A coastal relief service has to put medical stores, water and spares onto open beaches where there is no pier and where it will not risk a crew. It needs a small uncrewed landing craft that carries a remotely driven quad bike. The craft runs onto the beach, the quad drives off with the cargo, delivers it and comes back aboard. The service's own mechanics look after both with hand tools, in salt water, surf and sand.

A lost radio link, a broken wire or a pressed stop button must stop the drives and hold the quad, even on the slope to the shore. A person must be able to brake the quad by hand or foot during loading and recovery, and get it out of soft sand single-handed. The service supplies its satellite terminal and autopilot unit. They need open sky, and each is held by two M6 screws 60 mm apart.

The maker builds workboats and special vehicles. It cuts, forms, machines and welds metals in house, and buys castings, forgings, laminates, moulded and printed plastics, rubber and electronics from regular suppliers.

| Need | Target or limit |
|---|---|
| Sets a year | 20 |
| Cargo on the quad | 100 kg, in two steel cases: 830 x 260 x 156 and 786 x 260 x 149 mm |
| Mass of the set, empty | 1,100 kg at most |
| Width on a road trailer | 2.55 m at most |
| Length in any state | 8.5 m at most |
| Water needed under way, laden | 0.65 m at most |
| Propulsion afloat | 6 kW from 48 V, for 1.2 h |
| Slope from deck to level shore | 20° at most |
| Quad ashore | 25 km/h, and 40 km between stops for energy |
| Electrics | IP67 |
| Cost of a set | 120,000 euros at most |

The designer's answer:

**What the beach asks**

I put the laden quad at 500 kg. With the cargo behind, about 60% stands on the rear axle, so one rear wheel brings 1.5 kN. On the steepest slope allowed, 20°, the quad pulls downhill with 500 × 9.81 × sin 20° = 1.7 kN. Those two loads size the deck, ramp and brakes. The whole set must float at about a tonne and still come up a beach.

**Floats and deck**

Inflatable tubes are light, but rock and shell cut them. Welded aluminium pontoons survive that, but forty a year with every seam watertight cost too many hours. I choose rotationally moulded HDPE floats, five a side: a bow, three middles and a stern. Three moulds then serve 200 floats a year, and one holed float leaves nine. Each is 650 wide and 520 high with a 4.5 mm wall. Half sunk, the two rows displace about 2 × 0.141 m² × 3.85 m = 1.1 m³, so a laden tonne floats a little under half depth.

HDPE moves far more with heat than aluminium. The middle bolts place each float and the end bolts run in slots. A metal sleeve at each through-bolt takes the clamping, not the plastic.

The deck is welded 6061 box tube under 4 mm 5052 plate. Between the side guides the wheels run at most about 200 mm inboard of the inner rails, so a crossbeam sees 1.5 kN × 0.2 m, only 24 MPa. Sawn tube and laser-cut plate need no tools of their own, which the cost aim demands at 20 sets. The outriggers under the posts are the widest point, at 2.45 m.

**Getting down to the sand**

The hinge lies 711 mm over the keels. A 1.9 m ramp would stand right at 20°. I take 2.19 m, which lies at 17° on a level shore. The wheelbase is 1.28 m, so only one axle can be at mid-ramp: 1.5 kN × 2.19 m / 4 = 0.82 kN m per wheel. Shared by three 50 × 25 × 2 stringers that is 76 MPa, against roughly 110 in welded 6061. If only two carried it, it would be 114. The slats and two cross tubes have to spread the load, so this gets a load test. If they don't, the stringers need a 3 mm wall: 82 MPa.

Two hydraulic rams could lift the ramp, but they would sit in sand and surf and must move together. I use one winch. Its 6 mm rope runs over the port post, through a tube under the ramp, over the starboard post and back to a cleat, so one winch lifts both sides. The ramp weighs about 56 kg and asks 56 × 9.81 × 1.1 m = 600 N m. The rope rubs where it turns into and out of the tube. If that halves the starboard pull, the winch at its working 1.1 kN still gives 1.1 × 1.5 × 0.6 m = 990 N m at the worst angle, and its load brake holds. A limit switch trips 2.5° before rubber buffers on the posts. If it failed, the winch would pull to its breaker's 2 kN, and the stop arms would see about 300 MPa and bend. So the drive board's program ends the lift too, 1.5° before the buffers. It takes the ramp's tilt sensor less the deck's pitch, which a sensor in the radar pedestal gives. A lift with the switch bridged has to prove it. Both stops open one contactor; should it weld shut, the arms still bend, so it needs a second in series.

**Propellers that must be deep, then gone**

With an empty deck I expect only about 145 mm of water over the keels at the stern. A 240 mm propeller kept above the keels would stand half in air. A fixed one below them would ground first. So each electric outboard tilts 45°. Lowered, even the upper blade tips run 30 mm below the keels; tilted, the pod is 14 mm above them.

- **Propeller:** 3 kW at 1,500 rpm is 19 N m. I estimate 500 N of thrust; on 625 mm of leg that is 85 MPa in the 40 × 4 stainless tube, which yields at 205.
- **Tilt:** the ram gives about 345 N m, and lifting asks about 75. Its relief valve opens at 500 N m, so a pod that strikes ground kicks up.
- **Rudder:** the worm gear gives 150 N m against some 40 of bush friction, and holds without power.

Two 48 V, 100 Ah packs hold 9.6 kWh.

**The quad**

A battery quad would be quiet, but 40 km across country needs another heavy pack and a long charge. A bought 30 kW petrol engine with variator, bought axles and bought wheels cost less than anything I could develop for 20 a year, and 8 litres refill in minutes. The drive line gives 270 N m × 3.6 / 0.3 m = 3.2 kN at the tyres, against 1.7 on the slope.

The frame is welded mild steel tube and laser-cut plate. Double wishbones give about 160 mm of wheel travel. The fenders are vacuum-formed ABS; the grille and lamp surrounds are printed PA12, since no injection mould pays at this number.

Steering has a 120 N m worm gear on the column. I reckon 60 N m for braked tyres and 115 for a wheel against a 100 mm stone, so the rated margin is thin: 4% on a guess. The torque has to be measured, and a larger gear fitted if it asks more. The brake actuator's 1,000 N is doubled by the pedal onto a 19 mm tandem cylinder: 7 MPa, where a 0.7 g stop asks about 5.3. A foot on the pedal or the hand levers work the same circuits. The throttle servo gives 1.2 N m and the selector 10; both loads are to be measured on the engine.

For the failed link I add a spring-applied disc brake on the drive line, released by a coil. Its 200 N m is 2.4 kN at the tyres, 1.4 times the slope's pull. An 11 kN winch on the nose, the type used for the ramp, is rated at more than twice the quad's weight. But its circuit is laid out for 55 A, roughly 3 kN by the winch's own figures; the pull needed in soft sand must be worked out, and the supply sized for it.

**Wires, stops and service**

Both machines use one drive board. A closed loop through the stop button and radio receiver feeds its gate drivers and the contactor coils, so a broken wire in it stops the drives without the processor. Only a live link holds the receiver's relays closed; a normally closed type would leave the loop shut when its supply fails. The board's three motor outlets take plugs of three sizes, XT90, XT60 and XT30, as swapped steering and brake leads could run someone down. Each axis is still jogged after wiring. The customer's aerials stand on an arch at the stern, each on two M6 screws 60 mm apart and with nothing above it, as asked. Cables have slack where things move: a bow ahead of each outboard head, a loop under the ramp hinge, bows in the brake hoses.

The deck is welded first, then floats, ramp, winch and outboards are bolted on. The quad is built from its frame outward, with bodywork, sensor housing and wheels last. Floats, outboards and ramp come off with spanners and hexagon keys.

**Check against the brief**

- Cargo: the rear rack takes both cases with 100 kg; rack and ramp are to be load-tested.
- Mass: 920 kg estimated; to be weighed.
- Width: met, 2.45 m. Length: met, 7.3 m with ramp level and outboards tilted.
- Water under way: the skeg is 275 mm below the keels and I expect 300 mm over them at the stern, 0.58 m; to be tested.
- Propulsion: 6 kW is met by rating. The time is to be tested. Packs of 75 Ah would give 7.2 / 6 = 1.2 h and leave nothing for motor losses or for the converter that feeds the 12 V side. With 100 Ah each, 9.6 kWh / 1.2 h = 8 kW leaves 2 kW for both, which a full-power run must show to be enough.
- Slope: met, 17°.
- Quad: 30 km/h, met by gearing. Range: 53 km if it burns 15 l per 100 km; to be tested.
- IP67: met as specified, except for the quad's sensor housing, which relies on sealant and is to be tested. The plain types of many parts carry no such rating, among them the winches, the craft's radar pedestal, deck camera and outboard terminal blocks, and the quad's engine electrics, selector motor, brake actuator, display and headlamps. All are ordered to IP67, which adds cost, and each supplier has to prove it.
- Salt water: not shown. The quad's mild steel is only painted, and stainless screws bear on bare aluminium; coating inside the tubes and insulation at the screws have to be specified.
- Stopping and holding: the brake gives 2.4 kN against 1.7; the tyres' grip on a wet ramp is to be tested. A radio receiver that loses its link or its supply opens the loop.
- Hand and foot braking: both are fitted, but to be tried. Holding the laden quad at 17° takes 1.4 / 3.4 of the 0.7 g pressure, which asks about 430 N of a foot on the pedal. Recovery by one person: to be tried.
- Cost at 20 sets a year: not costed; bought parts and shop hours must be totalled before release. Moulded floats, stock tube, the bought drive train and the shared winch and board serve it.

Weak spots that stay open:

- The steering worm locks the handlebar, so recovery needs steering power. A lost link cuts that power and the winch's, so two hold-to-run switches beside the quad's stop button, one for each, bridge the radio receiver, but never the stop button. The computer then runs only the motion of the switch that is held, but before the winch pulls it backs off the brake actuator and takes the gearbox out of park. Both hold without power and would keep the wheels locked. A second contact in the receiver keeps the engine off and leaves the spring brake to its hand screw. With flat batteries steering and winch are dead and the wheels stay locked, so the quad needs a socket for an outside 12 V battery.
- The coil springs fall short on estimated fatigue life at constant full stroke. They need shot-peened wire of a higher grade, or a sufficient life worked out from measured strokes.

design.py (build123d, millimetres) builds the pieces and their assembly, and ends with product, the parts list, where each made piece names the folder of its shop programs. Its other words: bodies: what moves as one, the first standing still; joins: how the copies of a body hold; joints: a tree, each at 0 in the pose drawn; stops: copies that meet at the end of a range; loops: pins that close a linkage; couples: gears, screws, belts and cables; followers: pushed along until they touch; springs: their two ends; cables: drawn only; order: each copy with the way it comes from, and how far; show: about six seconds of the product at work; edge: stands at a table's edge; carries: the load of its use; yearly: how many are made in a year; spec: the ratings, loads, sizes and flows of such a product; drives: what moves each axis; tools: tool points with their payload. Part 1 of 7:

FILE: design.py
"""Uncrewed landing craft with the drive-by-wire quad that it carries ashore.

x runs to port, y aft, z up. The keels lie on z = 0 and the ramp's hinge on y = 0.
Sections are (width, height, wall) for box tube, in steel with its corner radius too, (width, height, 0) for flat bar and (diameter, wall) for round tube.
"""
import functools
import math

from build123d import *


UP, DOWN, AFT, FORE, PORT, STARBOARD = (0, 0, 1), (0, 0, -1), (0, 1, 0), (0, -1, 0), (1, 0, 0), (-1, 0, 0)
SIDES = (-1, 1)  # starboard, port
CUT, KEEP = Mode.SUBTRACT, Mode.INTERSECT

# Deck and frame
DECK_Z, DECK_T, DECK_HALF, DECK_LIP = 700, 4, 1042, 25
DECK_FRONT, DECK_PLATE, DECK_PLATES = -5, 780, 5
BEAM, BEAM_HALF, BEAM_PITCH, BEAMS = (50, 75, 2.5), 1030, 385, 11
BEAM_Z = DECK_Z - DECK_T - BEAM[1] / 2
RAIL, RAIL_FRONT, RAIL_END, RAIL_OFFSET = (100, 40, 3), 10, 4210, 147
RAIL_TOP = BEAM_Z - BEAM[1] / 2
FASCIA, FASCIA_HALF = (5, 75, 0), 1108
GUIDE_X, GUIDE_FRONT, GUIDE_END, GUIDE_H, GUIDE_T, GUIDE_FOOT = 804, 780, 3036, 144, 4, 45
TRIM = [(-4.5, -10), (-2, -10), (-2, 0), (2, 0), (2, -10), (4.5, -10), (4.5, 4), (-4.5, 4)]
KERB_Y, KERB_HALF, KERB_H, KERB_RIB_XS = 3220, GUIDE_X, 128, (-700, -450, 450, 700)  # it spans both wheel tracks, and stops the tyres 45 short of the packs
CHOCK, CHOCK_Y = (45, 45, 3), 2480
LANE_IN, LANE_OUT, LANE_T, SEAM = 212, 798, 2, 3
LANE_STRIP = (LANE_OUT - LANE_IN - SEAM) / 2
LANE_XS = [s * x for s in SIDES for x in (LANE_IN + LANE_STRIP / 2, LANE_OUT - LANE_STRIP / 2)]
BOW_LANE, STERN_LANE = (58, CHOCK_Y - 35), (CHOCK_Y + 35, KERB_Y - 15)
PAD_D, PAD_H = 30, 15  # weld-on bosses for what is bolted to the deck
CLEATS = [(-985, 1080), (985, 1080), (-985, 2150), (-985, 2640), (-985, 3780), (985, 3780)]
STALK_AT = (1010, 1750)

# Floats
FLOAT_X, FLOAT_W, FLOAT_H, FLOAT_R, FLOAT_WALL, FLOAT_EDGE = 793, 650, 520, 255, 4.5, 25
FLOAT_PITCH, FLOAT_FIRST, FLOAT_GAP, MID_FLOATS = 850, 790, 4, 3
GROOVE_DEPTH, GROOVE_FLANK, GROOVE_PITCH = 9, 32, 210
EAR_T, EAR_R, EAR_LEAN, EAR_TOP, EAR_ROOT, EAR_BOLT_Z, EAR_BOLT_PITCH = 40, 12, 20, 600, 430, RAIL_TOP - RAIL[0] / 2, 165
EAR_BUSH_D, FLOAT_SLEEVE_D, SLEEVE_FLANGE = 25, 16, (30, 3)  # a bush shuts each hole of the hollow ears, the sleeve takes the bolt's pull
# The outer ear lies on its rail and the middle bolts place the float. The inner ear has play to both sides for the moulding's scatter,
# and the end bolts run in slots, as the float grows 2.5 more than the rail between them in 35 K
EAR_PLAY, EAR_SLOT, EAR_SLOT_WIDTH = 4, 3, FLOAT_SLEEVE_D + 0.2
EAR_IN, HULL_X = RAIL_OFFSET + RAIL[1] / 2 + EAR_PLAY / 2, FLOAT_X - EAR_PLAY / 2
FLOAT_PLUG_Y = -100  # the mould's vent, through which a float is pumped out
NOSE_LENGTH, NOSE_START, NOSE_NARROWS, NOSE_RISES = 540, -215, 170, 390
STERN_FLOAT = 440
STERN_FLOAT_Y = FLOAT_FIRST + (MID_FLOATS + 0.5) * FLOAT_PITCH + STERN_FLOAT / 2
OUTER_BOLTS, MIDDLE_BOLTS, END_BOLTS = (-1.5, -0.5, 0.5, 1.5), (-0.5, 0.5), (-1.5, 1.5)  # in bolt pitches

# Posts
POST, POST_X, POST_Y, POST_TOP = (50, 50, 3), 1163, 290, 2115
OUTRIGGER_IN, OUTRIGGER_OUT, OUTRIGGER_YS = 610, 1227, (POST_Y, 945)
FOOT_T, FOOT_BOLT = 12, 45
POST_SLEEVE, TOE_SLEEVE = (16, 2.5), (14, 2.5)  # welded in where a bolt crosses a tube
POST_BASE = RAIL_TOP + POST[1] + FOOT_T
POST_DRAIN, POST_DRAIN_Z = 8, 8  # the post drains aft through its sill
SILL_END, BRACE_FOOT, BRACE_ANGLE = 970, 905, 26
STOP_Z, STOP_FRONT, STOP_END, STOP_CAP, STIFFENER = 913, -186, 1110, 8, (270, 830)
STOP_X = POST_X - POST[0]
SHEAVE_Z, SHEAVE_D, SHEAVE_W, SHEAVE_GROOVE, KEEPER_D, ROPE_D = 1858, 60, 20, 7, 8, 6
SWITCH_SCREWS, SWITCH_LEVER = (-148, -118), (-8, -40)  # the lever trips at 20 degrees, 2.5 degrees of the ramp or 90 of rope before the buffers, where it stands at 36
SWITCH_PIVOT = (SWITCH_SCREWS[0] - 32, -16)

# Ramp: s runs from the hinge toward the toe
HINGE_XS, KNUCKLE_D, KNUCKLE_SHORT, KNUCKLE_LONG, LEAF_T, DECK_LEAF_T = (-867, -337, 337, 867), 22, 28, 64, 8, 3
HINGE_Z, BARREL_D, BARREL_BORE, HINGE_BORE, KNUCKLE_GAP = DECK_Z + 11, 20, 12, 10.5, KNUCKLE_LONG / 2 + 2
LEAF_HALF, LEAF_FLARE, LEAF_END = 38, (16, 26), 108  # the leaf widens past the knuckles and reaches over both walls of the first slat
RAMP_HALF, RAMP_HEAD, RAMP_TOE, RAMP_DROOP, RAMP_LIFT, RAMP_FACE = 1125, 35, 2190, 14.3, 55, -8
RAMP_DIP = 2.5  # it goes so much further down, until the toe lies on the shore
SLAT, SLAT_STARTS = (76, 12, 2), (35, 234, 444, 679, 919, 1160, 1381, 1624, 1849, 2114)
STRINGER, END_TUBE, LADDERS, LADDER_HALF = (50, 25, 2), (25, 50, 2), 5, 211
LADDER_PITCH = 2 * RAMP_HALF / LADDERS
LADDER_XS = [(k - (LADDERS - 1) / 2) * LADDER_PITCH for k in range(LADDERS)]
STRINGER_W = RAMP_FACE - SLAT[1] - STRINGER[0] / 2
TIE, TIE_S, LIFT_S, ROPE_X = (40, 40, 3), 690, 1430, 1146
EYE_D = 25
TIE_W = STRINGER_W - STRINGER[0] / 2 - TIE[1] / 2
TOE_BAR, TOE_BOLT, TOE_DROP = (6, 40, 0), 168, 8
CLIP_SS, TILT_X, EDGE_SCREW = (560, 1050, 1730), -110, 20

# Winch
STAND_T, DRUM_R = 8, 34
WINCH_AT, WINCH_AXIS, WINCH_BOLTS = (958, 2830, 840), 55, [(x, y) for x in (-62, 62) for y in (-38, 38)]

# Arch
HOOP, HOOP_R, HOOP_FOOT_X, HOOP_TOP_X, HOOP_RISE = (50, 3), 175, 1005, 838, 1280
HOOPS = ((3085, 11.6), (3564, 5))  # y of the feet, lean aft
SOCKET, SOCKET_LENGTH, HOOP_LIFT = (56, 3), 75, 14
SOCKET_BOLT_Z, HOOP_COLLAR, COLLAR_RISE, COLLAR_LENGTH = 42, (54, 1.9), 1030, 80
RUNG, RUNG_RISES = (38, 3), (720, 950)
MAST_HALF, MAST_FRONT, MAST_END, MAST_T, U_BOLT_X, U_BOLT_HALF = 600, 3290, 3735, 4, 578, 28
MAST_Z = DECK_Z + HOOP_RISE + HOOP[0] / 2 + MAST_T
MAST_UNITS = {"Satellite terminal": (-435, 3500), "Junction box": (-40, 3600), "Radar pedestal": (5, 3460), "Sensor unit": (441, 3505)}
UNIT_SCREW = 30  # half the pitch of the two screws under a bought box
PANEL_Y, PANEL_HALF, PANEL_RISES, PANEL_T = 3448, 120, (400, 990), 3
CONTROL_RISE, RELAY_RISE, CONTROL_BOX = 800, 510, (230, 220, 95)
RECEIVER_RISE, RECEIVER_CLAMPS = 560, (-82, 82)
LID_SCREWS = [(x, y) for x in (-103, 103) for y in (-98, 98)]
# Each cable has a gland of its own: place along the wall, height, the cable's diameter
LINK_GLANDS = {"supply": (54, 34, 10), "CAN": (18, 34, 6), "coils": (-18, 34, 6), "inputs": (-54, 34, 6)}  # from the control box down into the power box
CONTROL_GLANDS = {name: (-75 + 30 * k, 70, 7) for k, name in enumerate(("stop loop", "motor 3", "motor 2", "motor 1", "tilt sensor", "mast"))}
POWER_GLANDS = {"plus": (-52, 30, 12), "minus": (-24, 30, 12), "port": (8, 30, 22), "starboard": (45, 30, 22)}  # the power box's lower wall
SIDE_GLANDS = {"battery plus": (-50, 44, 8), "battery minus": (-25, 44, 8), "winch plus": (0, 44, 9), "winch minus": (25, 44, 9), "mast": (-50, 18, 8), "camera": (-25, 18, 5), "limit switch": (0, 18, 7)}

# Supply
PACK_AT, PACK, PACK_BOLTS = (700, 3560), (380, 480, 235), [(x, y) for x in (-140, 140) for y in (-262, 262)]
HOUSE_AT, HOUSE, HOUSE_BOLTS = (12, 3075), (270, 175, 172), [(x, y) for x in (-157, 157) for y in (-50, 50)]
ISOLATOR_AT, ISOLATOR_BOLTS, FOOT_LUG = (-985, 3370), [(0, -58), (0, 58)], 6

# Outboards: y from the leg's axis, in the running position
# If a pod strikes ground, the ram's relief valve lets it kick up at 500 N m.
LEG, LEG_GROUND, LEG_Y, LEG_BOTTOM, LEG_TOP = (40, 4), 39.9, 4430, -90, 705
LEG_PIVOT, LEG_TILT, RAM_FOOT, RAM_HEAD, RAM_EYE, RAM_BODY = (-130, 610), 45, (-187, 225), (-58, 453), 24, 205
TRANSOM_T, TRANSOM_HALF, TRANSOM_LOW, TRANSOM_LUG_T, CHEEK_T, CHEEK_FRONT, CHEEK_LOW = 8, 222, 180, 10, 3, -540, 480
CHEEK_SCREWS = [(203, 505), (203, 595)]
CRADLE_HALF, CRADLE_LOW, CRADLE_TOP, SWIVEL_D, SWIVEL_BORE = 122, 478, 581, 60, 44
POD_Z, POD_HALF, POD_TOP, POD_DOG_ZS, PROPELLER_Y, PROPELLER_R = LEG_BOTTOM - 60, 32, LEG_BOTTOM + 80, (LEG_BOTTOM + 18, LEG_BOTTOM + 62), 124, 120
DOG_D, DOG_TIP = 8.5, 16  # dog points in the leg's wall carry torque and weight, and leave its bore to the leads
HEAD_Z, HEAD_PIN_Z, HEAD_HALF, HEAD_JOINT, HEAD_BOSS, FEED_D = 665, 690, 72, 40, 26, 22
HEAD_FRONT, TERMINAL_Y, FEED_WALL = -215, -120, 11
FEED_AT, FEED_RISE = (-222, HEAD_Z + 68), 20  # the gland points upward, so that the feed clears the rails with the outboard tilted and steered
HEAD_SPACER = (10, 6.4, 6)  # the head's bolts clamp it to the leg, and not the nylon
PIN_D = 12  # shoulder screws ISO 7379 in the pivots of outboards and dampers

# Drive board, the same on craft and quad
BOARD, BOARD_T = (170, 120), 1.6
BOARD_PLUGS = {"supply": (-22, 46), "motor 1": (-68, 32), "motor 2": (-68, 0), "motor 3": (-68, -32), "CAN": (76, 38), "stop loop": (76, -4), "coils": (76, -44), "inputs": (10, -52), "servo": (56, -52)}
BOARD_HOLES = [(x, y) for x in (-80, 0, 80) for y in (-55, 55)]

# Worm gear motor of rudders and steering column
GEAR_H, GEAR_BOLTS, GEAR_PIN = 58, [(x, y) for x in (-36, 36) for y in (-36, 36)], 11

# Quad: x to port, y aft from the front axle, z up from the lanes
QUAD_AT, WHEELBASE, HALF_TRACK, AXLE_Z = (-25, 1670, DECK_Z + LANE_T), 1280, 570, 300
AXLE_YS, MIDDLE_Y = (0, WHEELBASE), WHEELBASE / 2
TYRE_R, TYRE_WIDTHS, TYRE_CROWN, TREAD, TREAD_PITCHES = 301, (180, 210), 26, 14, 18
LUGS = [([(-0.08, 0), (0.1, -2.4), (0.47, 6.5), (0.37, 9.5)], 22), ([(0.56, 9.5), (0.61, 5), (1.01, 7), (1.01, 12)], 32), ([(0.5, -0.5), (0.56, -3.5), (0.8, -1), (0.75, 2)], 22)]  # corners (across, degrees), depth
BEAD_R, BEAD_HALF, SPOKE_PAIRS, WHEEL_PCD, FINAL_RATIO = 152, 75, 8, 110, 3.6

# Quad frame
TUBE, SMALL_TUBE, PLATE_T, LUG_T = (30, 30, 2, 4), (25, 25, 2, 4), 5, 8
LOW_X, LOW_Z, LOW_END, TOP_X, TOP_Z, TOP_END = 55, 273, 1400, 110, 790, 1440
LOW_TOP, TOP_TOP, TOP_UNDER = LOW_Z + TUBE[1] / 2, TOP_Z + TUBE[1] / 2, TOP_Z - TUBE[1] / 2
NOSE_Y, BAY, STRUT_FOOT, STRUT_HEAD = -290, 90, (370, 262), (275, 800)
STAY_YS, STAY_HALF, RACK_FEET_XS, FLARE_SCREW_X = (-BAY - PLATE_T / 2, BAY + PLATE_T / 2), 512, (-400, -140, 140, 400), 499
AXLE_BOLTS, ENGINE_BOLTS = [(x, y) for x in (-22, 22) for y in (-45, 45)], [(x, y) for x in (-95, 95) for y in (-110, 110)]
FOOTREST, FOOTREST_R, FOOTREST_HALF, FLOOR_Z, FLOOR_SCREW_XS = (35, 2), 70, 170, 362, (330, 490)  # the loops meet under the rails; 1 kN on the outer bar gives 155 MPa
HEEL_WALL, HEEL_STAY, HEEL_SCREWS = [(870, 363.5), (885, 600)], (25, 3), (90, 205)  # the screws up from the wall's foot
CRUSH_SLEEVE = (10, 1.7)  # welded in where an M6 bolt crosses a tube
RIB, RIB_X = (5, 50, 0), TOP_X + TUBE[0] / 2 - 2.5  # on edge ahead of each axle's bay, it takes the wishbones' fore-and-aft loads
PANEL_AT, FUSE_BOX, SHIELD_Z, SHIELD_BOLTS = (1045, 644), (190, 84, 90), 615, [(1005, 585), (1085, 585)]  # fuse box and main switch flank the batteries
TANK_BOLT_YS, SEAT_BOLT_YS, BATTERY_Y, BATTERY = (360, 460), (650, 840), 1096, (92, 150, 163)

# Suspension: two equal wishbones and the half-shaft form a parallelogram
# The upper ball stands inboard and aft of the kingpin's middle, the lower as far outboard and ahead: 14.5 degrees of inclination, 4 of caster, 48 of scrub radius
PIVOT_X, KINGPIN_X, ARM_RISE, ARM_SPACING, KINGPIN_LEAN = 125, 445, 75, 97, (-25, 7)
BALLS = [(n * KINGPIN_LEAN[0], n * KINGPIN_LEAN[1]) for n in SIDES]  # lower, upper
ARM, ARM_SLOPE = math.hypot(KINGPIN_X - PIVOT_X, ARM_RISE), math.degrees(math.atan2(ARM_RISE, KINGPIN_X - PIVOT_X))
SHAFT_Z, ARM_TRAVEL = AXLE_Z + ARM_RISE, (-10, 19)
ARM_TUBE, ARM_ROOT, PIVOT_D, PIVOT_HALF, CARRIER_T, CARRIER_REACH = (20, 2), 68, 25, BAY - 1.4, 20, 72
PIVOT_SLEEVE, SLEEVE_GROUND, PIVOT_BUSH = (16, 1.8), 15.95, (16, 18, 17, 24, 1)  # the bolt clamps the sleeve, on which the bushes turn
ARM_SPREAD = math.degrees(math.atan2(ARM_ROOT, ARM))
BALL_JOINT_D, BALL_JOINT_PRESS, STUD_D, STUD_REACH, STUD_TIP, GUARD_SCREWS = 32, 0.05, 12, 29, 52, (55, 185)
EAR_Z, WEB_X, UPRIGHT_T, STEERING_ARM, EYE_HALF = ARM_SPACING - STUD_REACH, 50, 10, (-50, 146), 22  # from the kingpin's middle
BEARING, DISC_X, DISC_D, DISC_T, PILOT_D = (30, 55, 32), WEB_X + 53, 190, 4, 60
BEARING_SEATS = (30.02, 54.97)  # m6 on the hub, N7 in the housing
HOUSING_BOLTS, CALIPER_BOLTS = [(y, z) for y in (-29, 29) for z in (-29, 29)], [(-80, z) for z in (-41, 41)]
DAMPER_FOOT, DAMPER_HEAD, SPRING_D, SPRING_WIRE, SPRING_COILS, SPRING_PRELOAD = (272, 38), (151, TOP_Z), 88, 11, 11, 54

# Steering: s runs up the column
LINK_D, LINK_START, LINK_THREAD = 18, 40, 25
COLUMN, COLUMN_FOOT, COLUMN_TILT, COLUMN_TOP, GEAR_S, DROP_ARM, STEERING_LOCK = (25, 5), (0, 45, 500), 24, 640, 321, (25, 116), 33  # at full lock the wheels stand at 25 and 37 degrees
BAR, BAR_R, BAR_PATH, BAR_CLAMP_X, BAR_CLAMP_HALF = (22, 2), 55, [(431, 62, 62), (215, 24, 62), (125, 0, 0)], 38, 14

# Bodywork
PANEL_WALL, DECK_TOPS, FENDER_IN, FENDER_OUT, FLARE_OUTS, SKIRT_ZS = 3, (875, 957), 166, 486, (570, 567), (655, 730)
FRONT_WING = [  # the net of the front fender and flare, from the nose aft
    [(150, -440, 700), (215, -440, 690), (300, -430, 640), (440, -400, 590), (490, -370, 590), (533, -310, 585), (572, -270, 580), (610, -240, 575)],
    [(150, -390, 765), (215, -390, 760), (300, -385, 750), (440, -365, 745), (490, -345, 735), (533, -295, 712), (572, -255, 680), (610, -225, 650)],
    [(150, -290, 800), (215, -290, 805), (300, -290, 805), (440, -290, 830), (490, -280, 835), (533, -250, 805), (572, -215, 745), (610, -190, 690)],
    [(150, -160, 890), (215, -160, 890), (300, -160, 886), (440, -160, 894), (495, -160, 902), (538, -145, 868), (572, -120, 790), (610, -100, 725)],
    [(150, 0, 890), (215, 0, 890), (300, 0, 890), (440, 0, 890), (495, 0, 902), (538, 0, 870), (572, 0, 795), (610, 0, 730)],
    [(150, 150, 890), (215, 150, 890), (300, 150, 890), (440, 150, 892), (495, 150, 900), (538, 135, 862), (572, 115, 785), (610, 95, 720)],
    [(150, 300, 830), (215, 300, 810), (300, 300, 785), (440, 300, 765), (490, 295, 760), (533, 270, 745), (572, 235, 715), (610, 200, 670)],
    [(150, 380, 590), (215, 380, 590), (300, 380, 590), (440, 380, 590), (490, 375, 590), (533, 350, 585), (572, 300, 580), (610, 260, 575)],
]
REAR_WING = [
    [(150, 380, 818), (185, 380, 808), (205, 380, 790), (220, 380, 768), (232, 380, 745), (242, 380, 720), (250, 380, 695), (256, 380, 670)],
    [(150, 600, 818), (190, 600, 810), (215, 600, 793), (235, 600, 770), (252, 600, 745), (265, 600, 720), (276, 600, 695), (285, 600, 670)],
    [(150, 790, 850), (215, 790, 840), (270, 790, 820), (330, 790, 795), (380, 790, 765), (420, 790, 730), (450, 790, 700), (470, 790, 670)],
    [(150, 930, 930), (230, 930, 915), (330, 930, 890), (440, 930, 860), (510, 930, 825), (548, 930, 770), (572, 930, 715), (592, 930, 670)],
    [(150, 1090, 980), (230, 1090, 980), (340, 1090, 978), (470, 1090, 975), (522, 1090, 955), (558, 1090, 895), (580, 1090, 820), (600, 1090, 740)],
    [(150, 1280, 985), (230, 1280, 985), (340, 1280, 985), (470, 1280, 985), (522, 1280, 975), (558, 1280, 930), (580, 1280, 870), (600, 1280, 800)],
    [(150, 1430, 980), (230, 1430, 980), (340, 1430, 980), (470, 1430, 980), (522, 1430, 965), (558, 1425, 920), (580, 1415, 860), (600, 1405, 790)],
    [(150, 1515, 920), (230, 1515, 920), (340, 1515, 915), (470, 1515, 905), (522, 1510, 885), (558, 1498, 845), (580, 1475, 800), (600, 1455, 745)],
    [(150, 1580, 700), (230, 1580, 700), (340, 1580, 700), (470, 1580, 700), (522, 1574, 700), (560, 1560, 695), (585, 1535, 690), (605, 1505, 685)],
]
REAR_WING_FRONT = 400
FASCIA_ROWS = [(0, -452, 606, 738, 768, 800), (150, -446, 606, 738, 768, 800), (260, -402, 614, 762, 792, 806), (440, -342, 642, 800, 822, 828), (FENDER_OUT, -320, 662, 808, 826, 830)]  # x, face, chin, brow, crest, back
FASCIA_SEAM, FASCIA_WALL, LAMP_RECESS = 186, 4, [(467, 800, 4), (176, 727, 3), (214, 698, 10), (246, 648, 14), (326, 644, 40), (428, 668, 30), (450, 725, 60)]
GRILLE_SLOTS = [(150, 700, 720), (184, 664, 684), (212, 628, 648)]  # half width, bottom, top
GRILLE_BAR_XS = (45, 90, 130)
GRILLE_SCREWS, SURROUND_SCREWS, BADGE_SCREWS = [(s * 166, z) for s in SIDES for z in (656, 748)], [(212, 760), (325, 652), (462, 705)], [(s * 38, 656) for s in SIDES]
LAMPS = {"Main": (372, -358, 730, 52), "Driving": (268, -388, 705, 43)}  # x, front, z, radius
TAIL_LAMP_X, TAIL_LAMP_XS, TAIL_STRIPS = 540, (442, 470), [(1420, 818), (1428, 792)]
RADIATOR_BOLTS = [(s * 148, z) for s in SIDES for z in (620, 715)]
BUMPER, BUMPER_R, BUMPER_Y, BUMPER_Z, BUMPER_KNEE, BUMPER_TIP, BUMPER_ARM_X = (32, 2), 80, -545, 589, 172, (438, -446, 638), 95
GUARD_TUBE, GUARD_RUNG, GUARD_R, GUARD_X, GUARD_KNEE, SHELF_Z, SHELF_T, QUAD_WINCH_Y = (22, 2), (18, 2), 60, 130, (-500, 330), 545, 10, -352
GUARD_STAY, GUARD_STAY_X, GUARD_STAY_R = (16, 2), 200, 40
HORN_AT, HORN_STRAP, FLARE_NOSE_SCREW, FENDER_RIB_XS, FENDER_RIB_YS = (290, 570), 80, (505, 680), (265, 345, 425), (-276, -222, -172)
HORN_BOLTS = [(s * HORN_AT[0], HORN_AT[1] + HORN_STRAP) for s in SIDES]
RACK_TUBE, RACK_R, RACK_BAR, RACK_FOOT_D, RACK_FOOT_H = (25, 2), 75, (25, 20, 2, 4), 24, 41
FOOT_SPIGOT_D, FOOT_HOLE_D = 15, 16  # a foot reaches through the near walls of rack and stay, so that its bolt clamps solid steel
RACKS = ((475, 388, 190, (100, 235)), (525, 308, 0, (150, 380)))  # front and rear: half width, reach from the axle, corner, runners

# Sensor housing and cargo
HOUSING_HALF, HOUSING_FRONT, HOUSING_END, HOUSING_Z, HOUSING_TOP, HOUSING_T = 155, -430, 30, 943, 1100, 3
MOUNT_D, MOUNT_YS, BOARD_Y, COMPUTER_Y, CONNECTOR_AT, WHIP_AT = 22, (-330, -150), -62, -270, (-30, 1056), (121, -48)
RECEIVER_AT = (-200, 1040)  # the radio stop, inside the port wall
WALL_SCREWS, LID_SCREW_X, LID_SCREW_YS = [(y, z) for y in (-400, 18) for z in (965, 1045)], 125, (-400, 18)
SNOUT_TIP, SNOUT_TOP, SNOUT_SLOPE, RANGER_Y = -570, 1064, 24, -540
CASES, CASE_FRONT, CASE_END, STRAP_X = ((415, 156), (393, 149)), 1310, 1570, 265  # half length, height

# Throttle, selector and brake
THROTTLE_AT, SELECTOR_AT, CRANKCASE_TOP = (645, 650), (-62, 760), 520
# The tandem cylinder's 25 of stroke give 7.1 cm3. A stop at 0.7 g asks 53 bar, 780 N of the actuator and 4.8 cm3: 1.9 for the pads' gaps, 2 for hoses and calipers, 0.9 to shut the ports
PEDAL_AT, PEDAL_ARMS, PUSHER_PIN, BRAKE_STROKE, BRAKE_X, BRAKE_AXIS_X, MASTER_BORE = (600, 410), (140, -70), 8, 50, -126, -152, 19.05
MASTER_Z = PEDAL_AT[1] + PEDAL_ARMS[1]
STOP_DISC_D, STOP_BRAKE_TOP, STOP_BRAKE_Y, STOP_BRAKE_BOLTS = 180, 500, 938, [(x, y) for x in (-40, 40) for y in (-17, 17)]
PEDAL_BOSS, PEDAL_SHIM, PEDAL_T, PEDAL_SHOULDER = (36, 19), 1.5, 10, 12  # the pedal stands in line with both rods
RETURN_RISE, RETURN_POSTS, RETURN_SPRING, RETURN_X = 55, (-18, 100), (12, 1.6), -168.5  # the pedal's spring, from its pivot
ACTUATOR_SCREWS, MASTER_SCREWS = [(765, 518), (765, 582)], [(720, MASTER_Z + n * 28) for n in SIDES]


# ---------------------------------------------------------------- features
SKETCH_PLANE = {"X": Plane.YZ, "Y": Plane.XZ, "Z": Plane.XY}  # sketches are drawn in (y, z), (x, z) and (x, y)


def sin(degrees):
    return math.sin(math.radians(degrees))


def cos(degrees):
    return math.cos(math.radians(degrees))


def tan(degrees):
    return math.tan(math.radians(degrees))


def at(origin, z=UP, x=None):
    return Location(Plane(origin=origin, x_dir=x, z_dir=z))


def filleted(points, radii, closed):
    """The lines and tangent arcs through points."""
    corners = []
    for k, (p, r) in enumerate(zip(points, radii)):
        if not r or not closed and k in (0, len(points) - 1):
            corners.append((p, None, p))
            continue
        back, on = (points[k - 1] - p).normalized(), (points[(k + 1) % len(points)] - p).normalized()
        half = back.get_angle(on) / 2
        corners.append((p + back * (r / tan(half)), p + (back + on).normalized() * (r / sin(half) - r), p + on * (r / tan(half))))
    edges = []
    for k, (start, middle, end) in enumerate(corners):
        following = corners[(k + 1) % len(corners)][0]
        if middle is not None:
            edges.append(Edge.make_three_point_arc(start, middle, end))
        if (closed or k < len(corners) - 1) and (following - end).length > 1e-5:
            edges.append(Edge.make_line(end, following))
    return Wire(edges)


def outline(corners):
    """A sketch from corners (u, v) or (u, v, radius)."""
    return Face(filleted([Vector(c[0], c[1]) for c in corners], [c[2] if len(c) > 2 else 0 for c in corners], True))


def rectangle(u0, u1, v0, v1, r=0):
    return [(u0, v0, r), (u1, v0, r), (u1, v1, r), (u0, v1, r)]


def both_sides(half):
    """Corners on the +u side, continued by their mirror image."""
    return [*half, *((-c[0], *c[1:]) for c in reversed(half) if c[0])]


def disc(d, centre=(0, 0)):
    return Face(Wire.make_circle(d / 2, Plane((*centre, 0))))


def pad(sketch, axis, start, end, mode=Mode.ADD):
    """Extrudes a sketch, a list of sketches or a list of corners along an axis, from one coordinate to another."""
    faces = [sketch] if isinstance(sketch, Face) else sketch if isinstance(sketch[0], Face) else [outline(sketch)]
    way = Vector(*(float(axis == a) for a in "XYZ"))
    return extrude([Pos(way * start) * SKETCH_PLANE[axis].location * f for f in faces], amount=end - start, dir=way, mode=mode)


def block(x0, x1, y0, y1, z0, z1, r=0, mode=Mode.ADD):
    return pad(rectangle(x0, x1, y0, y1, r), "Z", z0, z1, mode)


def bosses(d, axis, centres, start, end, mode=Mode.ADD):
    return pad([disc(d, c) for c in centres], axis, start, end, mode)


def boss(d, axis, start, end, centre=(0, 0), mode=Mode.ADD):
    return bosses(d, axis, [centre], start, end, mode)


def holes(d, axis, centres, start, end):
    return bosses(d, axis, centres, start, end, CUT)


def hexagon(across_flats):
    return [(across_flats / 2 / cos(30) * cos(a), across_flats / 2 / cos(30) * sin(a)) for a in range(0, 360, 60)]


def peg(d, start, end, mode=Mode.ADD):
    """A cylinder between two points."""
    way = Vector(end) - Vector(start)
    return extrude(at(start, way) * disc(d), amount=way.length, dir=way.normalized(), mode=mode)


def spin(profile, axis=Axis.Z, mode=Mode.ADD):
    """Revolves corners (radius, position along the axis)."""
    plane = Plane(axis.position, z_dir=axis.direction)
    return revolve(Plane(plane.origin, plane.x_dir, -plane.y_dir).location * outline(profile), axis, mode=mode)


def stock(section, axis, start, end):
    """A length of tube or bar; the section's width lies along the next axis (X: y, Y: z, Z: x)."""
    if len(section) == 2:
        return pad(disc(section[0]).make_holes([disc(section[0] - 2 * section[1]).outer_wire()]), axis, start, end)
    u, v = (section[1] / 2, section[0] / 2) if axis == "Y" else (section[0] / 2, section[1] / 2)
    wall, r = (*section, 0)[2:4]
    face = outline(rectangle(-u, u, -v, v, r))
    return pad(face.make_holes([outline(rectangle(wall - u, u - wall, wall - v, v - wall, max(0, r - wall))).outer_wire()]) if wall else face, axis, start, end)


def mitre(point, outward):
    """Cuts off what lies beyond a plane."""
    return split(bisect_by=Plane(point, z_dir=outward), keep=Keep.BOTTOM)


def folded(line, t, r):
    """The section of a folded sheet: line is its middle, r the inside radius."""
    points, left, right = [Vector(p) for p in line], [], []
    for k, p in enumerate(points):
        into = (p - points[k - 1] if k else points[1] - p).normalized()
        out = (points[k + 1] - p).normalized() if k < len(points) - 1 else into
        across = Vector(-(into + out).Y, (into + out).X) * (t / 2 / (1 + into.dot(out)))
        turn = round(into.cross(out).Z, 6)
        left.append(((p + across).X, (p + across).Y, 0 if not turn else r if turn > 0 else r + t))
        right.append(((p - across).X, (p - across).Y, 0 if not turn else r + t if turn > 0 else r))
    return left + right[::-1]


def pan(half_x, half_y, sides, ends, t, r):
    """A sheet on z = 0 with its sides and ends folded up so high; the corners are relieved."""
    for axis, across, along, height in (("Y", half_x, half_y, sides), ("X", half_y, half_x, ends)):
        m = across - t / 2
        pad(folded([(-m, height), (-m, t / 2), (m, t / 2), (m, height)], t, r), axis, r + t + 0.5 - along, along - r - t - 0.5)
        for s in SIDES:
            pad(rectangle(s * (across - t), s * across, r + 2 * t, height), axis, t + 0.3 - along, along - t - 0.3)


def bent(section, points, r):
    """A tube or rod (wall 0) bent through points."""
    path = filleted([Vector(p) for p in points], [r] * len(points), False)
    ring = disc(section[0]).make_holes([disc(section[0] - 2 * section[1]).outer_wire()]) if section[1] else disc(section[0])
    return sweep(at(points[0], Vector(points[1]) - Vector(points[0])) * ring, path)


def mirrored(piece):
    with BuildPart() as other_hand:
        add(piece.mirror(Plane.YZ))
    return other_hand.part


# ---------------------------------------------------------------- standard parts
HEXAGONS = {4: (7, 2.8, 5), 5: (8, 3.5, 6.3), 6: (10, 4, 7), 8: (13, 5.3, 9.2), 10: (16, 6.4, 11.4), 12: (18, 7.5, 14.4)}  # across flats, head, lock nut
PLAIN_NUTS = {6: 5.2}  # heights
ROUND_HEADS = {2.9: (5.5, 2.4), 3: (5.6, 2.4), 4: (7.6, 2.2), 4.8: (9.1, 4), 5: (9.5, 2.75), 6: (10.5, 3.3), 8: (14, 4.4)}
SHOULDER_SCREWS = {8: (6, 11, 13, 5.5, 4, 3.3), 12: (10, 16, 18, 8, 6, 5)}  # thread and its length, head and its height, socket and its depth


@functools.cache
def make_standard(name):
    """A screw, nut or clinch standoff by its standard's name."""
    kind, size = name.split()
    d, *length = (float(n) for n in size.lstrip("M").split("x"))
    with BuildPart() as part:
        if kind == "ISO7040":
            flats, _, height = HEXAGONS[d]
            pad(hexagon(flats), "Z", 0, 0.75 * height)
            boss(0.9 * flats, "Z", 0, height)
            boss(d, "Z", 0, height, mode=CUT)
        elif kind == "ISO4032":
            pad(hexagon(HEXAGONS[d][0]), "Z", 0, PLAIN_NUTS[d])
            boss(d, "Z", 0, PLAIN_NUTS[d], mode=CUT)
        elif kind == "STANDOFF":
            stock((4.2, 0.6), "Z", 0, length[0])
        else:
            boss(d, "Z", -length[0], 0)
            if kind == "ISO4026":
                pad(hexagon(d / 2), "Z", -d / 2, 0, CUT)
            elif kind in ("ISO4014", "ISO4017"):
                pad(hexagon(HEXAGONS[d][0]), "Z", 0, HEXAGONS[d][1])
            else:
                across, height = ROUND_HEADS[d]
                spin([(0, 0), (across / 2, 0), (across / 2, 0.25 * height), (across / 4, height), (0, height)])
                pad(hexagon(0.55 * d), "Z", 0.4 * height, height, CUT)
    return part.part


def flanged_bush(bore, outside, length, flange, t):
    """As sold: 0.06 larger than its seat."""
    with BuildPart() as bush:
        r, seat = bore / 2 + 0.04, outside / 2 + 0.03
        spin([(r, t - length), (seat - 0.4, t - length), (seat, t - length + 0.8), (seat, 0), (flange / 2, 0), (flange / 2, t), (r, t)])
    return bush.part


def shoulder_screw(length, d=PIN_D):
    """ISO 7379; the shoulder stands on z = 0."""
    size, tip, across, height, key, deep = SHOULDER_SCREWS[d]
    with BuildPart() as screw:
        r, top = d / 2 - 0.015, length + height
        spin([(0, -tip), (size / 2, -tip), (size / 2, 0), (r, 0), (r, length), (across / 2, length), (across / 2, top), (0, top)])
        pad(hexagon(key), "Z", top - deep, top, CUT)
    return screw.part


def sleeve(outside, bore, length, edge=0.5):
    """A turned ring with chamfered rims."""
    with BuildPart() as ring:
        a, b = bore / 2, outside / 2
        spin([(a + edge, 0), (b - edge, 0), (b, edge), (b, length - edge), (b - edge, length), (a + edge, length), (a, length - edge), (a, edge)])
    return ring.part


def bar(section, axis, start, end):
    """A plain sawn length."""
    with BuildPart() as length:
        stock(section, axis, start, end)
    return length.part


# ---------------------------------------------------------------- craft: deck and frame
def float_bolt_ys(pattern):
    middles = [FLOAT_FIRST + k * FLOAT_PITCH for k in range(MID_FLOATS + 1)]
    return [y + n * EAR_BOLT_PITCH for y in middles for n in pattern] + [STERN_FLOAT_Y + n * EAR_BOLT_PITCH for n in pattern if n in MIDDLE_BOLTS]


def rail(pattern):
    with BuildPart() as part:
        stock(RAIL, "Y", RAIL_FRONT, RAIL_END)
        spots = [(y, 0) for y in float_bolt_ys(pattern)]
        holes(11, "X", spots, -RAIL[1], 0)
        holes(FLOAT_SLEEVE_D + 0.5, "X", spots, 0, RAIL[1])
    return part.part


def make_outer_rail():
    return rail(OUTER_BOLTS)


def make_inner_rail():
    return rail(MIDDLE_BOLTS)


def make_crossbeam():
    return bar(BEAM, "X", -BEAM_HALF, BEAM_HALF)


def make_bow_fascia():
    return bar(FASCIA, "X", -FASCIA_HALF, FASCIA_HALF)


def make_deck_plate():
    with BuildPart() as plate:
        x = DECK_HALF - DECK_T / 2
        pad(folded([(-x, -DECK_LIP), (-x, -DECK_T / 2), (x, -DECK_T / 2), (x, -DECK_LIP)], DECK_T, 6), "Y", 0.5, DECK_PLATE - 0.5)
    return plate.part


def upstand(height, half_length):
    with BuildPart() as plate:
        pad(folded([(GUIDE_T / 2, height), (GUIDE_T / 2, GUIDE_T / 2), (GUIDE_FOOT, GUIDE_T / 2)], GUIDE_T, 6), "Y", -half_length, half_length)
    return plate.part


def make_side_guide():
    return upstand(GUIDE_H, (GUIDE_END - GUIDE_FRONT) / 2)


def make_rear_kerb():
    return upstand(KERB_H, KERB_HALF)


def make_kerb_rib():
    with BuildPart() as rib:
        t, top = GUIDE_T, KERB_H - 4
        pad([(t, t + 8), (t + 8, t), (GUIDE_FOOT, t), (GUIDE_FOOT, t + 8), (t + 8, top), (t, top)], "Y", -t / 2, t / 2)
    return rib.part


def make_guide_trim():
    with BuildPart() as trim:
        pad(TRIM, "Z", (GUIDE_FRONT - GUIDE_END) / 2, (GUIDE_END - GUIDE_FRONT) / 2)
    return trim.part


def make_chock():
    return bar(CHOCK, "X", SEAM / 2, GUIDE_X)


def lane(front, end):
    with BuildPart() as mat:
        block(-LANE_STRIP / 2, LANE_STRIP / 2, 0, end - front, 0, LANE_T, r=10)
    return mat.part


def make_bow_lane():
    return lane(*BOW_LANE)


def make_stern_lane():
    return lane(*STERN_LANE)


def make_deck_pad():
    with BuildPart() as part:
        spin([(4, 0), (PAD_D / 2, 0), (PAD_D / 2, PAD_H - 1), (PAD_D / 2 - 1, PAD_H), (4, PAD_H)])
    return part.part


def make_cleat():
    with BuildPart() as cleat:
        pad(both_sides([(45, 0), (30, 8, 6), (30, 24, 6), (78, 36, 3), (78, 44, 3), (0, 36)]), "X", -9, 9)
        pad(rectangle(-16, 16, 6, 22, 6), "X", -9, 9, CUT)
    return cleat.part


# ---------------------------------------------------------------- craft: floats
def float_section(y, half_width, low, high):
    r = min(half_width, (high - low) / 2) - (FLOAT_H / 2 - FLOAT_R)
    return Pos(0, y, 0) * Plane.XZ.location * outline(rectangle(-half_width, half_width, low, high, r))


def nose_section(f, inset):
    """The bow float at the fraction f of its nose, inset square to its skin."""
    side, keel = (math.hypot(1, 2 * f * rise / NOSE_LENGTH) for rise in (NOSE_NARROWS, NOSE_RISES))
    return float_section(NOSE_START - f * NOSE_LENGTH, FLOAT_W / 2 - NOSE_NARROWS * f * f - inset * side, NOSE_RISES * f * f + inset * keel, FLOAT_H - inset)


def float_ear(half_length, inset):
    flank = [(half_length - inset / cos(EAR_LEAN) + (EAR_TOP - z) * tan(EAR_LEAN), z) for z in (EAR_ROOT, EAR_TOP - inset)]
    with BuildPart() as ear:
        pad(both_sides([flank[0], (*flank[1], 30 - inset)]), "X", inset - EAR_T / 2, EAR_T / 2 - inset)
        fillet([e for e in ear.edges() if abs(e.center().X) > 1 and e.center().Z > EAR_ROOT + 1], EAR_R - inset)
    return ear.part


def float_groove(y, inset):
    """A stiffening groove round keel and sides, which runs out below the ears."""
    x, z, r = FLOAT_W / 2, FLOAT_H - FLOAT_R, FLOAT_R
    side = [(x, z + r * tan(12.5)), (x - 150 * sin(25), z + r * tan(12.5) + 150 * cos(25))]
    path = filleted([Vector(u, y, v) for u, v in ((-side[1][0], side[1][1]), (-x, side[0][1]), (-x, 0), (x, 0), *side)], [r] * 6, False)
    deep = GROOVE_DEPTH + inset / cos(GROOVE_FLANK)
    wide = (deep + 3) / tan(GROOVE_FLANK)
    sweep(Plane((0, y, 0), AFT, PORT).location * outline([(-wide, -3), (wide, -3), (0, deep, 8 + inset)]), path, mode=CUT)


def float_skin(kind, inset):
    """The outside of a bow, mid or stern float, or with its wall as the inset the room within."""
    half = (STERN_FLOAT if kind == "stern" else FLOAT_PITCH) / 2 - FLOAT_GAP / 2
    front = NOSE_START if kind == "bow" else inset - half
    with BuildPart() as skin:
        extrude(float_section(front, FLOAT_W / 2 - inset, inset, FLOAT_H - inset), amount=half - inset - front, dir=AFT)
        fillet(skin.edges().group_by(Axis.Y)[-1], FLOAT_EDGE - inset)
        if kind == "bow":
            tip = 1 - inset / NOSE_LENGTH
            loft([nose_section(tip * k / 6, inset) for k in range(7)])
        fillet(skin.edges().group_by(Axis.Y)[0], FLOAT_EDGE - inset)
        add([Pos(s * (EAR_IN + EAR_T / 2), 0, 0) * float_ear((MIDDLE_BOLTS if kind == "stern" else END_BOLTS)[1] * EAR_BOLT_PITCH + EAR_T, inset) for s in SIDES])
        fillet(skin.edges(Select.NEW), 8 + inset)
        for n in {"bow": (0, 1), "mid": (-1, 1), "stern": (0,)}[kind]:
            float_groove(n * GROOVE_PITCH, inset)
    return skin.part


def hollow_float(kind):
    with BuildPart() as part:
        add(float_skin(kind, 0))
        add(float_skin(kind, FLOAT_WALL), mode=CUT)
        for s in SIDES:
            holes(EAR_BUSH_D, "X", [(n * EAR_BOLT_PITCH, EAR_BOLT_Z) for n in (MIDDLE_BOLTS if kind == "stern" else OUTER_BOLTS)], s * (EAR_IN - 1), s * (EAR_IN + EAR_T + 1))
        holes(EAR_BUSH_D, "Z", [(0, FLOAT_PLUG_Y)], FLOAT_H - FLOAT_WALL - 1, FLOAT_H + 1)
    return part.part


def make_ear_bush():
    return bar((EAR_BUSH_D, (EAR_BUSH_D - FLOAT_SLEEVE_D - 0.2) / 2), "Z", -EAR_T, 0)


def make_slotted_bush():
    with BuildPart() as bush:
        r = EAR_SLOT_WIDTH / 2
        boss(EAR_BUSH_D, "Z", -EAR_T, 0)
        holes(2 * r, "Z", [(s * EAR_SLOT / 2, 0) for s in SIDES], -EAR_T, 0)
        block(-EAR_SLOT / 2, EAR_SLOT / 2, -r, r, -EAR_T, 0, mode=CUT)
    return bush.part


def make_float_plug():
    with BuildPart() as plug:
        spin([(0, -10), (EAR_BUSH_D / 2 - 1, -10), (EAR_BUSH_D / 2, -9), (EAR_BUSH_D / 2, 0), (20, 0), (20, 4), (0, 4)])
        pad(hexagon(22), "Z", 4, 12)
    return plug.part

def ear_sleeve(play):
    """It passes the ear and the rail's near wall, and is clamped to the far one."""
    with BuildPart() as part:
        r, end, (flange, t) = FLOAT_SLEEVE_D / 2, EAR_T + 2 * play + RAIL[1] - RAIL[2], SLEEVE_FLANGE
        spin([(5.25, -end), (r - 0.8, -end), (r, 0.8 - end), (r, 0), (flange / 2, 0), (flange / 2, t), (5.25, t)])
    return part.part


def make_float_sleeve():
    return ear_sleeve(0)


def make_inner_sleeve():
    return ear_sleeve(EAR_PLAY)


def make_bow_float():
    return hollow_float("bow")


def make_mid_float():
    return hollow_float("mid")


def make_stern_float():
    return hollow_float("stern")


# ---------------------------------------------------------------- craft: posts
BRACE_LENGTH = (BRACE_FOOT - POST_Y - POST[1] / 2) / sin(BRACE_ANGLE)


def make_outrigger():
    with BuildPart() as part:
        stock(POST, "X", OUTRIGGER_IN - POST_X, OUTRIGGER_OUT - POST_X)
        holes(POST_SLEEVE[0], "Z", [(s * FOOT_BOLT, 0) for s in SIDES], -POST[1], POST[1])
    return part.part


def make_post_foot():
    with BuildPart() as plate:
        block(-FOOT_BOLT - 17, FOOT_BOLT + 17, -POST[1] / 2, POST[1] / 2, 0, FOOT_T, r=6)
        holes(11, "Z", [(s * FOOT_BOLT, 0) for s in SIDES], 0, FOOT_T)
    return plate.part


def make_post():
    with BuildPart() as post:
        stock(POST, "Z", 0, POST_TOP - POST_BASE)
        holes(POST_SLEEVE[0], "X", [(0, SHEAVE_Z - POST_BASE)], -POST[0], POST[0])
        holes(POST_DRAIN, "Y", [(0, POST_DRAIN_Z)], 0, POST[1])
    return post.part


def make_post_sleeve():
    return bar(POST_SLEEVE, "Z", -POST[0], 0)


def make_rope_keeper():
    """It stands over the sheave's rim, closer than the rope is thick."""
    with BuildPart() as pin:
        boss(KEEPER_D, "Z", 0, SHEAVE_W + 2)
    return pin.part


def make_post_sill():
    return bar(POST, "Y", POST_Y + POST[1] / 2, SILL_END)


def make_post_brace():
    with BuildPart() as brace:
        stock(POST, "Y", -POST[0], BRACE_LENGTH + 2 * POST[0])
        mitre((0, 0, 0), (0, -cos(BRACE_ANGLE), sin(BRACE_ANGLE)))
        mitre((0, BRACE_LENGTH, 0), (0, sin(BRACE_ANGLE), cos(BRACE_ANGLE)))
    return brace.part


def make_stop_arm():
    with BuildPart() as arm:
        stock(POST, "Y", STOP_FRONT, STOP_END)
        holes(4, "Z", [(0, y) for y in SWITCH_SCREWS], -POST[0], 0)
    return arm.part


def make_stop_stiffener():
    return bar(POST, "Y", *STIFFENER)


def make_stop_cap():
    with BuildPart() as cap:
        block(-24, 24, -24, 24, 0, STOP_CAP, r=2)
        boss(10, "Z", 0, STOP_CAP, mode=CUT)
    return cap.part


def make_buffer():
    with BuildPart() as part:
        spin([(0, -28), (5, -28), (5, 0), (25, 0), (25, 30, 10), (0, 30)])
    return part.part


def make_limit_switch():
    with BuildPart() as switch:
        block(-15, 15, SWITCH_PIVOT[0] - 8, SWITCH_SCREWS[1] + 14, -20, 0, r=3)
        block(-6.1, 6.1, SWITCH_PIVOT[0] - 8, SWITCH_PIVOT[0] + 10, -20, -9, mode=CUT)
        holes(4.1, "X", [SWITCH_PIVOT], -12.1, 12.1)
        holes(5.2, "Z", [(0, y) for y in SWITCH_SCREWS], -20, 0)
    return switch.part


def make_switch_lever():
    with BuildPart() as lever:
        boss(4, "X", -12, 12)
        boss(10, "X", -6, 6)
        peg(6, (0, 0, 0), (0, *SWITCH_LEVER))
        boss(16, "X", -6, 6, SWITCH_LEVER)
    return lever.part


def make_sheave():
    with BuildPart() as sheave:
        r, mid = SHEAVE_D / 2, SHEAVE_W / 2
        spin([(8.05, 0), (r, 0), (r, mid - 4), (r - SHEAVE_GROOVE, mid - 4), (r - SHEAVE_GROOVE, mid + 4), (r, mid + 4), (r, SHEAVE_W), (8.05, SHEAVE_W)])
    return sheave.part


def make_sheave_sleeve():
    with BuildPart() as part:
        end = SHEAVE_W + 0.6
        spin([(5.25, 0), (7.5, 0), (8, 0.5), (8, end), (14, end), (14, end + 3), (5.25, end + 3)])
    return part.part


# ---------------------------------------------------------------- craft: ramp
SLAT_MIDDLES = [s + SLAT[0] / 2 for s in SLAT_STARTS]
EDGE_XS = [LADDER_XS[0] - LADDER_HALF, LADDER_XS[-1] + LADDER_HALF]
JOINT_XS = [x - LADDER_HALF for x in LADDER_XS[1:]]
PLAIN_XS = LADDER_XS + [x + LADDER_HALF for x in LADDER_XS[:-1]]
SLAT_SCREWS = [(x, s * EDGE_SCREW) for x in EDGE_XS for s in SIDES] + [(x, 0) for x in JOINT_XS]


def stringer(screw_offsets):
    with BuildPart() as part:
        start, end = RAMP_HEAD + END_TUBE[0], RAMP_TOE - END_TUBE[0]
        stock(STRINGER, "Y", -end, -start)
        spots = [(0, n - s) for s in SLAT_MIDDLES for n in screw_offsets if start + 5 < s - n < end - 5]
        if spots:
            holes(4, "Z", spots, 0, STRINGER[0])
    return part.part


def make_edge_stringer():
    return stringer((-EDGE_SCREW, EDGE_SCREW))


def make_joint_stringer():
    return stringer((0,))


def make_stringer():
    return stringer(())


def make_slat():
    with BuildPart() as slat:
        stock(SLAT, "X", -RAMP_HALF, RAMP_HALF)
        holes(5.2, "Z", SLAT_SCREWS, -SLAT[1], SLAT[1])
    return slat.part


def make_head_tube():
    return bar(END_TUBE, "X", -RAMP_HALF, RAMP_HALF)


def make_toe_tube():
    with BuildPart() as tube:
        half = LADDER_HALF + STRINGER[1] / 2
        stock(END_TUBE, "X", -half, half)
        holes(TOE_SLEEVE[0], "Y", [(s * TOE_BOLT, -TOE_DROP) for s in SIDES], -END_TUBE[0], END_TUBE[0])
    return tube.part


def make_toe_sleeve():
    return bar(TOE_SLEEVE, "Z", -END_TUBE[0], 0)


def make_toe_bar():
    with BuildPart() as part:
        stock(TOE_BAR, "X", -RAMP_HALF, RAMP_HALF)
        holes(9, "Y", [(x + s * TOE_BOLT, 0) for x in LADDER_XS for s in SIDES], -TOE_BAR[0], TOE_BAR[0])
    return part.part


def make_ramp_tie():
    with BuildPart() as tie:
        stock(TIE, "X", -RAMP_HALF, RAMP_HALF)
        holes(4, "Y", [(TILT_X + s * UNIT_SCREW, 0) for s in SIDES], -TIE[0], 0)
    return tie.part


def make_lifting_beam():
    """The rope dives into one end and runs through to the other, so that one winch lifts both sides."""
    with BuildPart() as beam:
        stock(TIE, "X", -ROPE_X - 22, ROPE_X + 22)
        holes(EYE_D, "Z", [(s * ROPE_X, 0) for s in SIDES], 0, TIE[1])
    return beam.part


def make_rope_eye():
    """The rope slides round its flared bore."""
    with BuildPart() as eye:
        spin([(5, -9, 7), (EYE_D / 2 - 0.1, -9), (EYE_D / 2 - 0.1, 0), (17, 0), (17, 6, 3), (5, 6, 7)])
    return eye.part


def make_ramp_clip():
    with BuildPart() as clip:
        pad(rectangle(-22, 22, -30, 24, 5), "X", 0, 4)
    return clip.part


def make_tilt_sensor():
    with BuildPart() as sensor:
        block(-45, 45, -18, 18, 0, 5, r=4)
        block(-22, 22, -18, 18, 5, 46, r=4)
        block(-45, 45, 10, 58, 8, 60, r=5)
        holes(5.2, "Z", [(s * UNIT_SCREW, 0) for s in SIDES], 0, 5)
    return sensor.part


def make_deck_knuckle():
    with BuildPart() as knuckle:
        add(sleeve(KNUCKLE_D, HINGE_BORE, KNUCKLE_SHORT))
        mitre((DECK_Z + DECK_LEAF_T - HINGE_Z, 0, 0), STARBOARD)  # the flat that it stands on
    return knuckle.part


def make_deck_leaf():
    with BuildPart() as leaf:
        gap, half = KNUCKLE_GAP + 0.2, KNUCKLE_GAP + KNUCKLE_SHORT - 0.3
        pad(both_sides([(0, 12), (gap, 12, 2), (gap, DECK_FRONT - 3), (half, DECK_FRONT - 3), (half, 55, 6)]), "Z", 0, DECK_LEAF_T)
    return leaf.part


def make_ramp_knuckle():
    return sleeve(BARREL_D, BARREL_BORE, KNUCKLE_LONG)


def make_hinge_leaf():
    with BuildPart() as leaf:
        root = math.sqrt((BARREL_D / 2) ** 2 - (RAMP_FACE + LEAF_T) ** 2)
        neck = KNUCKLE_LONG / 2 - 2
        pad(both_sides([(neck, -root), (neck, -LEAF_FLARE[0], 6), (LEAF_HALF, -LEAF_FLARE[1], 6), (LEAF_HALF, -LEAF_END, 8)]), "Z", RAMP_FACE, RAMP_FACE + LEAF_T)
    return leaf.part


def make_hinge_bush():
    return flanged_bush(10, BARREL_BORE, 15, 18, 1)


# ---------------------------------------------------------------- winch, the same on craft and quad
def make_winch_stand():
    with BuildPart() as stand:
        drop = DECK_Z - WINCH_AT[2]
        pad(folded([(-80, drop), (-80, -STAND_T / 2), (80, -STAND_T / 2), (80, drop)], STAND_T, 14), "X", -76, 76)
        holes(9, "Z", WINCH_BOLTS, -STAND_T, 0)
    return stand.part


def make_winch_frame():
    with BuildPart() as frame:
        for s in SIDES:
            pad([(-50, 0), (50, 0), (50, 110, 18), (-50, 110, 18)], "X", s * 48, s * 76)
        spin([(0, -200), (42, -200, 10), (42, -76), (0, -76)], Axis((0, 0, WINCH_AXIS), PORT))  # motor
        spin([(0, 76), (47, 76), (47, 150), (36, 172), (0, 172)], Axis((0, 0, WINCH_AXIS), PORT))  # planetary gear and brake
        bosses(9, "X", [(s * 39, 98) for s in SIDES], -48, 48)
        bosses(10, "Z", [(-180, s * 14) for s in SIDES], WINCH_AXIS, WINCH_AXIS + 52)  # terminals
        holes(30.2, "X", [(0, WINCH_AXIS)], -62, 62)
        holes(8, "Z", WINCH_BOLTS, 0, 20)
    return frame.part


def make_winch_drum():
    with BuildPart() as drum:
        half = [(15, 60), (15, 47.7), (48, 47.7), (48, 43), (DRUM_R, 43)]
        spin([(0, 60), *half, *((r, -x) for r, x in reversed(half)), (0, -60)], Axis((0, 0, WINCH_AXIS), PORT))
    return drum.part


def make_winch_fairlead():
    with BuildPart() as fairlead:
        pad(rectangle(-78, 78, 12, 92, 8), "Y", -54, -50)
        pad(rectangle(-44, 44, 32, 72, 6), "Y", -54, -50, CUT)
        for z in (12, 88):
            block(-62, 62, -90, -54, z, z + 4, r=3)
        for x in (-58, 54):
            block(x, x + 4, -72, -54, 16, 88)
        bosses(18, "X", [(-64, 31), (-64, 73)], -54, 54)
        bosses(14, "Z", [(s * 42, -81) for s in SIDES], 8, 96)
        bosses(13, "Y", [(s * 68, 52) for s in SIDES], -60, -54)
    return fairlead.part


def make_winch_knob():
    with BuildPart() as knob:
        spin([(0, 172), (33, 172), (33, 200, 7), (0, 200)], Axis((0, 0, WINCH_AXIS), PORT))
        holes(10, "X", [(35 * cos(a), WINCH_AXIS + 35 * sin(a)) for a in range(0, 360, 45)], 178, 200)
    return knob.part


# ---------------------------------------------------------------- craft: arch and what it carries
SPLAY = math.degrees(math.atan2(HOOP_FOOT_X - HOOP_TOP_X, HOOP_RISE))


def leg_point(hoop, rise, s=1):
    y, lean = HOOPS[hoop]
    return Vector(s * (HOOP_FOOT_X - rise * tan(SPLAY)), y + rise * tan(lean), DECK_Z + rise)


def leg_way(hoop, s=1):
    return (leg_point(hoop, 1, s) - leg_point(hoop, 0, s)).normalized()


def hoop_path(hoop):
    stretch = 1 / cos(HOOPS[hoop][1])
    half = [(leg_point(hoop, rise).X, 0, rise * stretch) for rise in (HOOP_LIFT, HOOP_RISE)]
    return both_sides(half)


def hoop_place(number):
    return Pos(0, HOOPS[number][0], DECK_Z) * Rot(-HOOPS[number][1], 0, 0)


def socket_place(number, s):
    way = leg_way(number, s)
    return at(leg_point(number, 0, s), way, Vector(UP) - way * way.Z)


def hoop(number):
    with BuildPart() as part:
        bent(HOOP, hoop_path(number), HOOP_R)
        for s in SIDES:
            foot = hoop_place(number).inverse() * socket_place(number, s)
            peg(9, *((foot * Pos(0, n * HOOP[0], SOCKET_BOLT_Z)).position for n in SIDES), CUT)
    return part.part


def make_hoop_collar():
    return bar(HOOP_COLLAR, "Z", 0, COLLAR_LENGTH)


def make_front_hoop():
    return hoop(0)


def make_rear_hoop():
    return hoop(1)


def hoop_socket(number):
    with BuildPart() as socket:
        tilt = leg_way(number).get_angle(Vector(UP))
        stock(SOCKET, "Z", -20, SOCKET_LENGTH)
        mitre((0, 0, 0), (-sin(tilt), 0, -cos(tilt)))
        holes(9, "Y", [(0, SOCKET_BOLT_Z)], -SOCKET[0], SOCKET[0])
    return socket.part


def make_front_socket():
    return hoop_socket(0)


def make_rear_socket():
    return hoop_socket(1)


def rung(rise):
    with BuildPart() as part:
        span = leg_point(1, rise).Y - leg_point(0, rise).Y
        stock(RUNG, "Z", 8, span - 8)
        for z, (_, lean) in zip((0, span), HOOPS):
            way = Vector(1 / cos(SPLAY), 0, tan(lean)) * 40
            peg(HOOP[0], Vector(0, 0, z) - way, Vector(0, 0, z) + way, CUT)
    return part.part


def make_lower_rung():
    return rung(RUNG_RISES[0])


def make_upper_rung():
    return rung(RUNG_RISES[1])


U_BOLTS = [(s * U_BOLT_X, leg_point(k, HOOP_RISE).Y) for s in SIDES for k in (0, 1)]
UNIT_HOLES = [(s * UNIT_SCREW, 0) for s in SIDES]
MAST_SCREWS = [(x + dx, y) for x, y in MAST_UNITS.values() for dx, _ in UNIT_HOLES]


def make_mast_plate():
    with BuildPart() as plate:
        block(-MAST_HALF, MAST_HALF, MAST_FRONT, MAST_END, -MAST_T, 0, r=20)
        holes(6.6, "Z", MAST_SCREWS + [(x, y + s * U_BOLT_HALF) for x, y in U_BOLTS for s in SIDES], -MAST_T, 0)
        holes(30, "Z", [(230, 3560), (-200, 3560)], -MAST_T, 0)  # cable ways
    return plate.part


def make_u_bolt():
    with BuildPart() as part:
        bent((6, 0), both_sides([(U_BOLT_HALF, 0, 41), (U_BOLT_HALF, 0, -U_BOLT_HALF)]), U_BOLT_HALF)
    return part.part


def make_satellite_terminal():
    with BuildPart() as terminal:
        block(-70, 70, -90, 90, 0, 30, r=15)
        loft([Pos(0, 0, z) * outline(rectangle(-x, x, -y, y, 20)) for x, y, z in ((80, 100, 30), (190, 210, 64), (193, 213, 76))], ruled=True)
        holes(6, "Z", UNIT_HOLES, 0, 14)
    return terminal.part
